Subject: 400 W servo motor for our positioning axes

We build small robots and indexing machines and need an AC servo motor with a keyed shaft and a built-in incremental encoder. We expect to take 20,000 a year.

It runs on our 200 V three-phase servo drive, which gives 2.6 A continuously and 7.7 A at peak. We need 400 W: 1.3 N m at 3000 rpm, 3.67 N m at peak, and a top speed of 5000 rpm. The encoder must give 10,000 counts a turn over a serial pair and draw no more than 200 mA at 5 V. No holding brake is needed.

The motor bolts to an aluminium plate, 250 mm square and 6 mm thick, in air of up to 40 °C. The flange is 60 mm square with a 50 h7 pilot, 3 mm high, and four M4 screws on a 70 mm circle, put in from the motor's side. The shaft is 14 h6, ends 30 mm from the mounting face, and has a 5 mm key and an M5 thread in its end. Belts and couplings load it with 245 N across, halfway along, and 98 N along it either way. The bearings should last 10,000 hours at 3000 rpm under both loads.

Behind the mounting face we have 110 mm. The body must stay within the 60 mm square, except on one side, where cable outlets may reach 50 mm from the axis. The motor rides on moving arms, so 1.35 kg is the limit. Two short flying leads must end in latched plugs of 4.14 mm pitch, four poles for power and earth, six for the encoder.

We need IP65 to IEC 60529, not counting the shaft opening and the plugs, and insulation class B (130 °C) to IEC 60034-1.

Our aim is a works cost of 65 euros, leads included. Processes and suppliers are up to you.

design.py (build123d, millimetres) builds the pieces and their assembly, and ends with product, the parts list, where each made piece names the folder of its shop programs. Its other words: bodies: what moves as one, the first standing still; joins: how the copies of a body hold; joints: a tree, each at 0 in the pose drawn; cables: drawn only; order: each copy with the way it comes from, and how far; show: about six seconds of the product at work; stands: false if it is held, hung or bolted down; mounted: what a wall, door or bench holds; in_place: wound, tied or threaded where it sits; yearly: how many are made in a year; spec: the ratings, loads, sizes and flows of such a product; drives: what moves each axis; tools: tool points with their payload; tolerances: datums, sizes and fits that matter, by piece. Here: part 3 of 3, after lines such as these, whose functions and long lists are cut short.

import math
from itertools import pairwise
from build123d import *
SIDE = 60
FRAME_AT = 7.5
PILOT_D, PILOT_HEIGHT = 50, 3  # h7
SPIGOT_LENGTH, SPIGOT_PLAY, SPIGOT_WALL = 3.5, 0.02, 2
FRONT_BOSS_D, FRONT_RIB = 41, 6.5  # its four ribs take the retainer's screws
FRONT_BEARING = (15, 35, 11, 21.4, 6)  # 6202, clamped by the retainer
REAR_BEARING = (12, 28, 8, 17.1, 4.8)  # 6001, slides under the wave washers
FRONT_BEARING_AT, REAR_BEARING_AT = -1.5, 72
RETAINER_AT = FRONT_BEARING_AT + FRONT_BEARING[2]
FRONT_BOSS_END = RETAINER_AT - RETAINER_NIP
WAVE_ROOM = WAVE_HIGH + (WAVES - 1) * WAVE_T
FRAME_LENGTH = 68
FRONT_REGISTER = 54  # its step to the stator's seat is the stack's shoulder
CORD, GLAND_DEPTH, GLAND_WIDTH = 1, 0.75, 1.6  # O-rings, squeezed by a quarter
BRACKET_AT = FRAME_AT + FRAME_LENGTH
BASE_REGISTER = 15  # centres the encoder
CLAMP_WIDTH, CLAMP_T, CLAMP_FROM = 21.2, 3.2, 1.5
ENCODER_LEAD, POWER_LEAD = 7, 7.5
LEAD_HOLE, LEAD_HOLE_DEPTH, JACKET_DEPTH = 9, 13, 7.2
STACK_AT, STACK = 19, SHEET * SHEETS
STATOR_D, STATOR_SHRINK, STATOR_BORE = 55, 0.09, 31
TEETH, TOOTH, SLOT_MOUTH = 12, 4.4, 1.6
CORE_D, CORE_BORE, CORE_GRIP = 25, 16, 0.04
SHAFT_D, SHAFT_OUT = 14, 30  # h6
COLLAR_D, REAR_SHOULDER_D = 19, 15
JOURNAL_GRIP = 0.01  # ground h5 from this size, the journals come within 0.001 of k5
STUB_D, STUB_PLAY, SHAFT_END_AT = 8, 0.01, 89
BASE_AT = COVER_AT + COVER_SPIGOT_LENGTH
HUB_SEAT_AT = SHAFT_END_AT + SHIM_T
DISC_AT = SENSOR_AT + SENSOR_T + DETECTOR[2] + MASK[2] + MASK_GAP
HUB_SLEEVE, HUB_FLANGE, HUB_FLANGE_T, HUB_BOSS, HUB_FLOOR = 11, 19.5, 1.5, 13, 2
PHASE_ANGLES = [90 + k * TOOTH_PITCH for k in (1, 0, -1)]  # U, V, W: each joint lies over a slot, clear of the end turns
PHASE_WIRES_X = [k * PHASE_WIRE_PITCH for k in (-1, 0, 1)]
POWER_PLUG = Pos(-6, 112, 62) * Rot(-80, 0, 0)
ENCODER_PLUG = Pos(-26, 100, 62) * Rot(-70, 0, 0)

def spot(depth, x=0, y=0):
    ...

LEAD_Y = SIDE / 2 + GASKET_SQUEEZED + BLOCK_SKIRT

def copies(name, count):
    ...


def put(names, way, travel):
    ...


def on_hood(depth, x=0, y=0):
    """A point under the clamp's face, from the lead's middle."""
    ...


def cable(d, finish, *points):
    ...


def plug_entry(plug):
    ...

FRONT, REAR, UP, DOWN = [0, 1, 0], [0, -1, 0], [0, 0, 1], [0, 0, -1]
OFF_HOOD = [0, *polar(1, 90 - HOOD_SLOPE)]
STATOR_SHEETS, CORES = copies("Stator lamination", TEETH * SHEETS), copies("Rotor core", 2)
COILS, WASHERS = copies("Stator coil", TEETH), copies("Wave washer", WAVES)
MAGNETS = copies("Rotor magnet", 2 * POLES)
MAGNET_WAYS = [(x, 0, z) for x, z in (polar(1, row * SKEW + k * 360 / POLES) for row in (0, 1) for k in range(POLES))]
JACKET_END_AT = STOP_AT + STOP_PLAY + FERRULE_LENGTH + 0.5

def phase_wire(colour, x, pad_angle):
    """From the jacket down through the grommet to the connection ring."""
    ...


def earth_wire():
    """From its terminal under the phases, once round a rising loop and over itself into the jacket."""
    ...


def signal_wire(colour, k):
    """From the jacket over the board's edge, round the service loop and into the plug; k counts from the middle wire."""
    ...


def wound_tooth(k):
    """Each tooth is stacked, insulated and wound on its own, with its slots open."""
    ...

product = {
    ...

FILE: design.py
    "tools": [{"on": "Shaft-1", "at": spot(-SHAFT_OUT / 2), "payload_kg": 25}],
    # Supply: both rails come from the servo drive, which also holds the fuses, the current limit and the stop circuit.
    #   Power, 3 x 200 V, 2.4 A rated and 7.7 A peak: power plug, 4 x 0.75 mm2, U V W to the connection ring and its twelve coils, earth to its terminal.
    #   The power lead's cores, which are potted with the winding, are insulated with ETFE for 150 C; both jackets and the encoder lead's cores are cross-linked polyolefin for 125 C.
    #   Encoder, 5 V, 180 mA at most: encoder plug, 5 V, 0 V, serial pair and shield to the encoder board's socket.
    #   The encoder board feeds the LED with 5 V and, through the pin header, the detector with 3.3 V. There is no brake and no fan.
    "cables": [
        cable(POWER_LEAD, "#232325 rubber", (spot(JACKET_END_AT, 0, LEAD_Y), FRONT), (spot(38, 0, LEAD_Y), FRONT), (spot(23, 0, 38.8),), (spot(8.5, 0, 49.4),),
              (spot(-20, 0, 76),), (spot(-62, -2, 85),), (spot(-100, -5, 65),), plug_entry(POWER_PLUG)),
        cable(ENCODER_LEAD, "#232325 rubber", (on_hood(JACKET_DEPTH), OFF_HOOD), (on_hood(-CLAMP_T), OFF_HOOD), (spot(77.6, -3, 49.2),), (spot(55, -7, 62.2),),
              (spot(0, -14, 77),), (spot(-55, -21, 76),), plug_entry(ENCODER_PLUG)),
        *[phase_wire(*wire) for wire in zip(("red plastic", "white plastic", "blue plastic"), PHASE_WIRES_X, PHASE_ANGLES)],
        earth_wire(),
        *[signal_wire(colour, k) for colour, k in zip(("red plastic", "black plastic", "blue plastic", "purple plastic", "grey plastic"), range(2, -3, -1))],
    ],
    "order": [
        *[wound_tooth(k) for k in range(TEETH)],
        # the ring is closed round a mandrel, which sets its bore and holds it until it is in the frame
        {"group": "stator", "steps": [
            {"put": ["@tooth 1"]},
            *[put(f"@tooth {k + 1}", REAR, STACK + 16) for k in range(1, TEETH)],
            put("Connection ring-1", REAR, 5)]},
        {"group": "rotor", "steps": [
            {"put": ["Shaft-1"]},
            *[put(piece, REAR, 74) for piece in ("Balance ring-1", *CORES, "Balance ring-2")],
            *[put(magnet, way, 5) for magnet, way in zip(MAGNETS, MAGNET_WAYS)],
            {"put": ["Magnet wrap-1"], "in_place": "wound"},
            put(["Rear bearing inner-1", "Rear bearing outer-1"], REAR, 20)]},
        {"group": "drive end", "steps": [
            {"put": ["Front flange-1"]},
            put(["Front bearing inner-1", "Front bearing outer-1"], REAR, 16),
            put("Bearing retainer-1", REAR, 5), put(copies("Retainer screw", 4), REAR, 10),
            put("Flange O-ring-1", REAR, 8),
            put("@rotor", REAR, 46),
            put("Shaft circlip-1", FRONT, 32)]},
        # the wave washers lie centred in the bearing's seat, stuck with grease
        {"group": "rear end", "steps": [
            {"put": ["Rear bracket-1"]}, *[put(washer, FRONT, 14) for washer in WASHERS[::-1]], put("Bracket O-ring-1", FRONT, 8)]},
        {"group": "block", "steps": [{"put": ["Power block-1"]}, put(copies("Block sleeve", 2), DOWN, 6)]},
        # the mask is bonded last, lined up under a microscope on a jig that centres the base's collar
        {"group": "sensor", "steps": [{"put": ["Sensor board-1"]}, put("Photodetector-1", REAR, 3), put("Pin header-1", REAR, 4)]},
        {"group": "read head", "steps": [{"put": ["Encoder base-1"]}, put("@sensor", REAR, 8), put("Fixed mask-1", REAR, 3)]},
        # the hub turns on a mandrel under a microscope; the disc is shifted until its track runs true to 0.005, and its glue is then cured
        {"group": "disc", "steps": [{"put": ["Disc hub-1"]}, put("Encoder disc-1", REAR, 5), put("Gap shim-1", FRONT, 8)]},
        {"group": "main board", "steps": [{"put": ["Encoder board-1"]}, put("Board socket-1", REAR, 3), put(["Encoder LED-1", "Pin socket-1"], FRONT, 4)]},
        # the encoder lead is threaded and clamped while the cover lies open on the bench
        {"group": "cover", "steps": [
            {"put": ["Encoder cover-1"]}, put("Encoder ferrule-1", OFF_HOOD, 9), put("Encoder bush-1", OFF_HOOD, 9), put("Cable clamp-1", OFF_HOOD, 6),
            put(copies("Clamp screw", 2), OFF_HOOD, 10)]},
        {"put": ["Frame-1"]},
        put("@stator", REAR, 66),
        put("Stator pin-1", UP, 6), put("Wire grommet-1", UP, 4),
        # the power lead comes in with bush, ferrule and terminal, and its phases are soldered while the bore is empty
        put("Earth terminal-1", UP, 5), put("Earth screw-1", UP, 7),
        {"put": ["Stator potting-1"], "in_place": "poured"},
        put("@drive end", FRONT, 86),
        put(copies("Flange screw", 4), FRONT, 16),
        put("@rear end", REAR, 22),
        put(copies("Bracket screw", 4), REAR, 14),
        # the gasket laps onto the bracket, so it follows it, over the lead's free end
        put("Block gasket-1", UP, 6),
        put(["Power bush-1", "Power ferrule-1"], UP, 3), put("@block", UP, 14),
        put(copies("Block screw", 2), UP, 19),
        put("@read head", REAR, 10),
        put(copies("Base screw", 2), REAR, 10),
        put("@disc", REAR, 15),
        put("Dust ring-1", REAR, 14),
        put("@main board", REAR, 8),
        put(copies("Board screw", 3), REAR, 22),
        # direct current from U to V holds the rotor; through the powered board the hub is turned to the edge of track U, and screwed tight
        put("Hub screw-1", REAR, 14), put("Access seal-1", REAR, 3),
        put("Cover O-ring-1", REAR, 20),
        put("Board plug-1", [-1, 0, 0], 6),
        put("@cover", REAR, 22),
        put(copies("Cover screw", 4), REAR, 26),
        put("Warning label-1", REAR, 3), put("Rating label-1", [-1, 0, 0], 3),
        put("Key-1", UP, 5),
        # the plugs' pins are crimped on last, once the leads have been threaded through bushes and clamp
        put(["Power plug-1", "Encoder plug-1"], UP, 5),
    ],
    "show": [
        {"move": {"shaft": 90}, "seconds": 0.7}, {"move": {"shaft": 180}, "seconds": 0.7}, {"move": {"shaft": -180}, "seconds": 1.4},
        {"move": {"shaft": 1080}, "seconds": 3.2, "steady": True},
    ],
    "tolerances": {
        # the places along the axis keep the mask's gap within the range of the shims
        "Front flange": {"general": "ISO 2768-mK", "datums": [[SIDE / 2 - 2, 0, FRAME_AT], [(FRONT_REGISTER - SPIGOT_PLAY) / 2, 0, FRAME_AT + 1]], "features": [
            {"at": [FRONT_BEARING[1] / 2, 0, FRONT_BEARING[2] / 2], "size": "H7", "position": 0.02, "ra": 0.8},
            {"at": [(FRONT_REGISTER - SPIGOT_PLAY) / 2, 0, FRAME_AT + 1], "size": "h7"},
            {"at": [PILOT_D / 2, 0, -1], "size": "h7", "position": 0.04},
            {"at": [FRONT_BEARING[1] / 2 - 1, 0, FRONT_BEARING_AT], "place": 0.03},
            {"at": [FRONT_BOSS_D / 2 - 1, 0, FRONT_BOSS_END], "place": 0.03}]},
        "Frame": {"general": "ISO 2768-mK", "datums": [[SIDE / 2 - 1, 0, FRAME_LENGTH], [STATOR_D / 2, 0, FRAME_LENGTH / 2]], "features": [
            {"at": [STATOR_D / 2, 0, FRAME_LENGTH / 2], "size": "H7"},
            {"at": [FRONT_REGISTER / 2, 0, SPIGOT_LENGTH], "size": "H7", "position": 0.02},
            {"at": [FRONT_REGISTER / 2 + GLAND_DEPTH, 0, 1], "size": "H8"},
            {"at": [STATOR_D / 2 + GLAND_DEPTH, 0, FRAME_LENGTH - 1], "size": "H8"},
            {"at": [SIDE / 2 - 1, 0, 0], "place": 0.05},
            {"at": [(FRONT_REGISTER + STATOR_D) / 4, 0, STACK_AT - FRAME_AT], "place": 0.05}]},
        "Rear bracket": {"general": "ISO 2768-mK", "datums": [[SIDE / 2 - 1, 0, 0], [(STATOR_D - SPIGOT_PLAY) / 2, 0, -1]], "features": [
            {"at": [REAR_BEARING[1] / 2, 0, 0], "size": "H7", "position": 0.02, "ra": 0.8},
            {"at": [(STATOR_D - SPIGOT_PLAY) / 2, 0, -1], "size": "h7"},
            {"at": [BASE_REGISTER / 2, 0, BASE_AT - BRACKET_AT - 1], "size": "H7", "position": 0.02},
            {"at": [REAR_BEARING[1] / 2 - 1, 0, REAR_BEARING_AT + REAR_BEARING[2] + WAVE_ROOM - BRACKET_AT], "place": 0.05},
            {"at": [BASE_REGISTER / 2 + 2, 0, BASE_AT - BRACKET_AT], "place": 0.05}]},
        "Shaft": {"general": "ISO 2768-mK", "datums": [[COLLAR_D / 2 - 1, 0, RETAINER_AT], [(FRONT_BEARING[0] + JOURNAL_GRIP) / 2, 0, FRONT_BEARING[2] / 2]], "features": [
            {"at": [SHAFT_D / 2, 0, -SHAFT_OUT / 2], "size": "h6", "ra": 0.8},
            {"at": [(FRONT_BEARING[0] + JOURNAL_GRIP) / 2, 0, FRONT_BEARING[2] / 2], "size": "h5", "ra": 0.4},
            {"at": [(CORE_BORE + CORE_GRIP) / 2, 0, STACK_AT + STACK / 2], "size": "h5"},
            {"at": [(REAR_BEARING[0] + JOURNAL_GRIP) / 2, 0, REAR_BEARING_AT + REAR_BEARING[2] / 2], "size": "h5", "position": 0.01, "ra": 0.4},
            {"at": [(STUB_D - STUB_PLAY) / 2, 0, SHAFT_END_AT - 3], "size": "h5", "position": 0.01, "ra": 0.4},
            {"at": [REAR_SHOULDER_D / 2 - 1, 0, REAR_BEARING_AT], "place": 0.05},
            {"at": [STUB_D / 2 - 1, 0, SHAFT_END_AT], "place": 0.05}]},
        "Disc hub": {"general": "ISO 2768-fH", "datums": [[STUB_D / 2 - 1, 0, HUB_SEAT_AT - DISC_AT], [STUB_D / 2, 0, -1]], "features": [
            {"at": [STUB_D / 2, 0, -1], "size": "H6", "ra": 0.8},
            {"at": [HUB_FLANGE / 2 - 1, 0, 0], "place": 0.02}]},
        **{piece: {"general": "ISO 2768-mK", "datums": [[CORE_BORE / 2 + 2, 0, 0], [CORE_BORE / 2, 0, 1]], "features": [{"at": [CORE_BORE / 2, 0, 1], "size": "H6"}]}
           for piece in ("Rotor core", "Balance ring")},
    },
    "stands": False,
    "mounted": ["Front flange-1"],
    "spec": {
        # The 200 V come from the drive, in three phases. IP65 leaves out the shaft's opening and the plugs
        "grams": 1270, "volts": 200, "watts": 400, "ip": 65, "rpm": 5000, "celsius": [0, 40], "ambient": 40,
        "mates": [["Front flange-1", "PCD 70"], ["Shaft-1", "M5"]],
        "loads": [{"on": "Shaft-1", "newtons": 245, "way": DOWN, "at": spot(-SHAFT_OUT / 2)},
                  {"on": "Shaft-1", "newtons": 98, "way": REAR, "at": spot(-SHAFT_OUT)},
                  {"joint": "shaft", "newton_metres": 3.67}],
    },
}
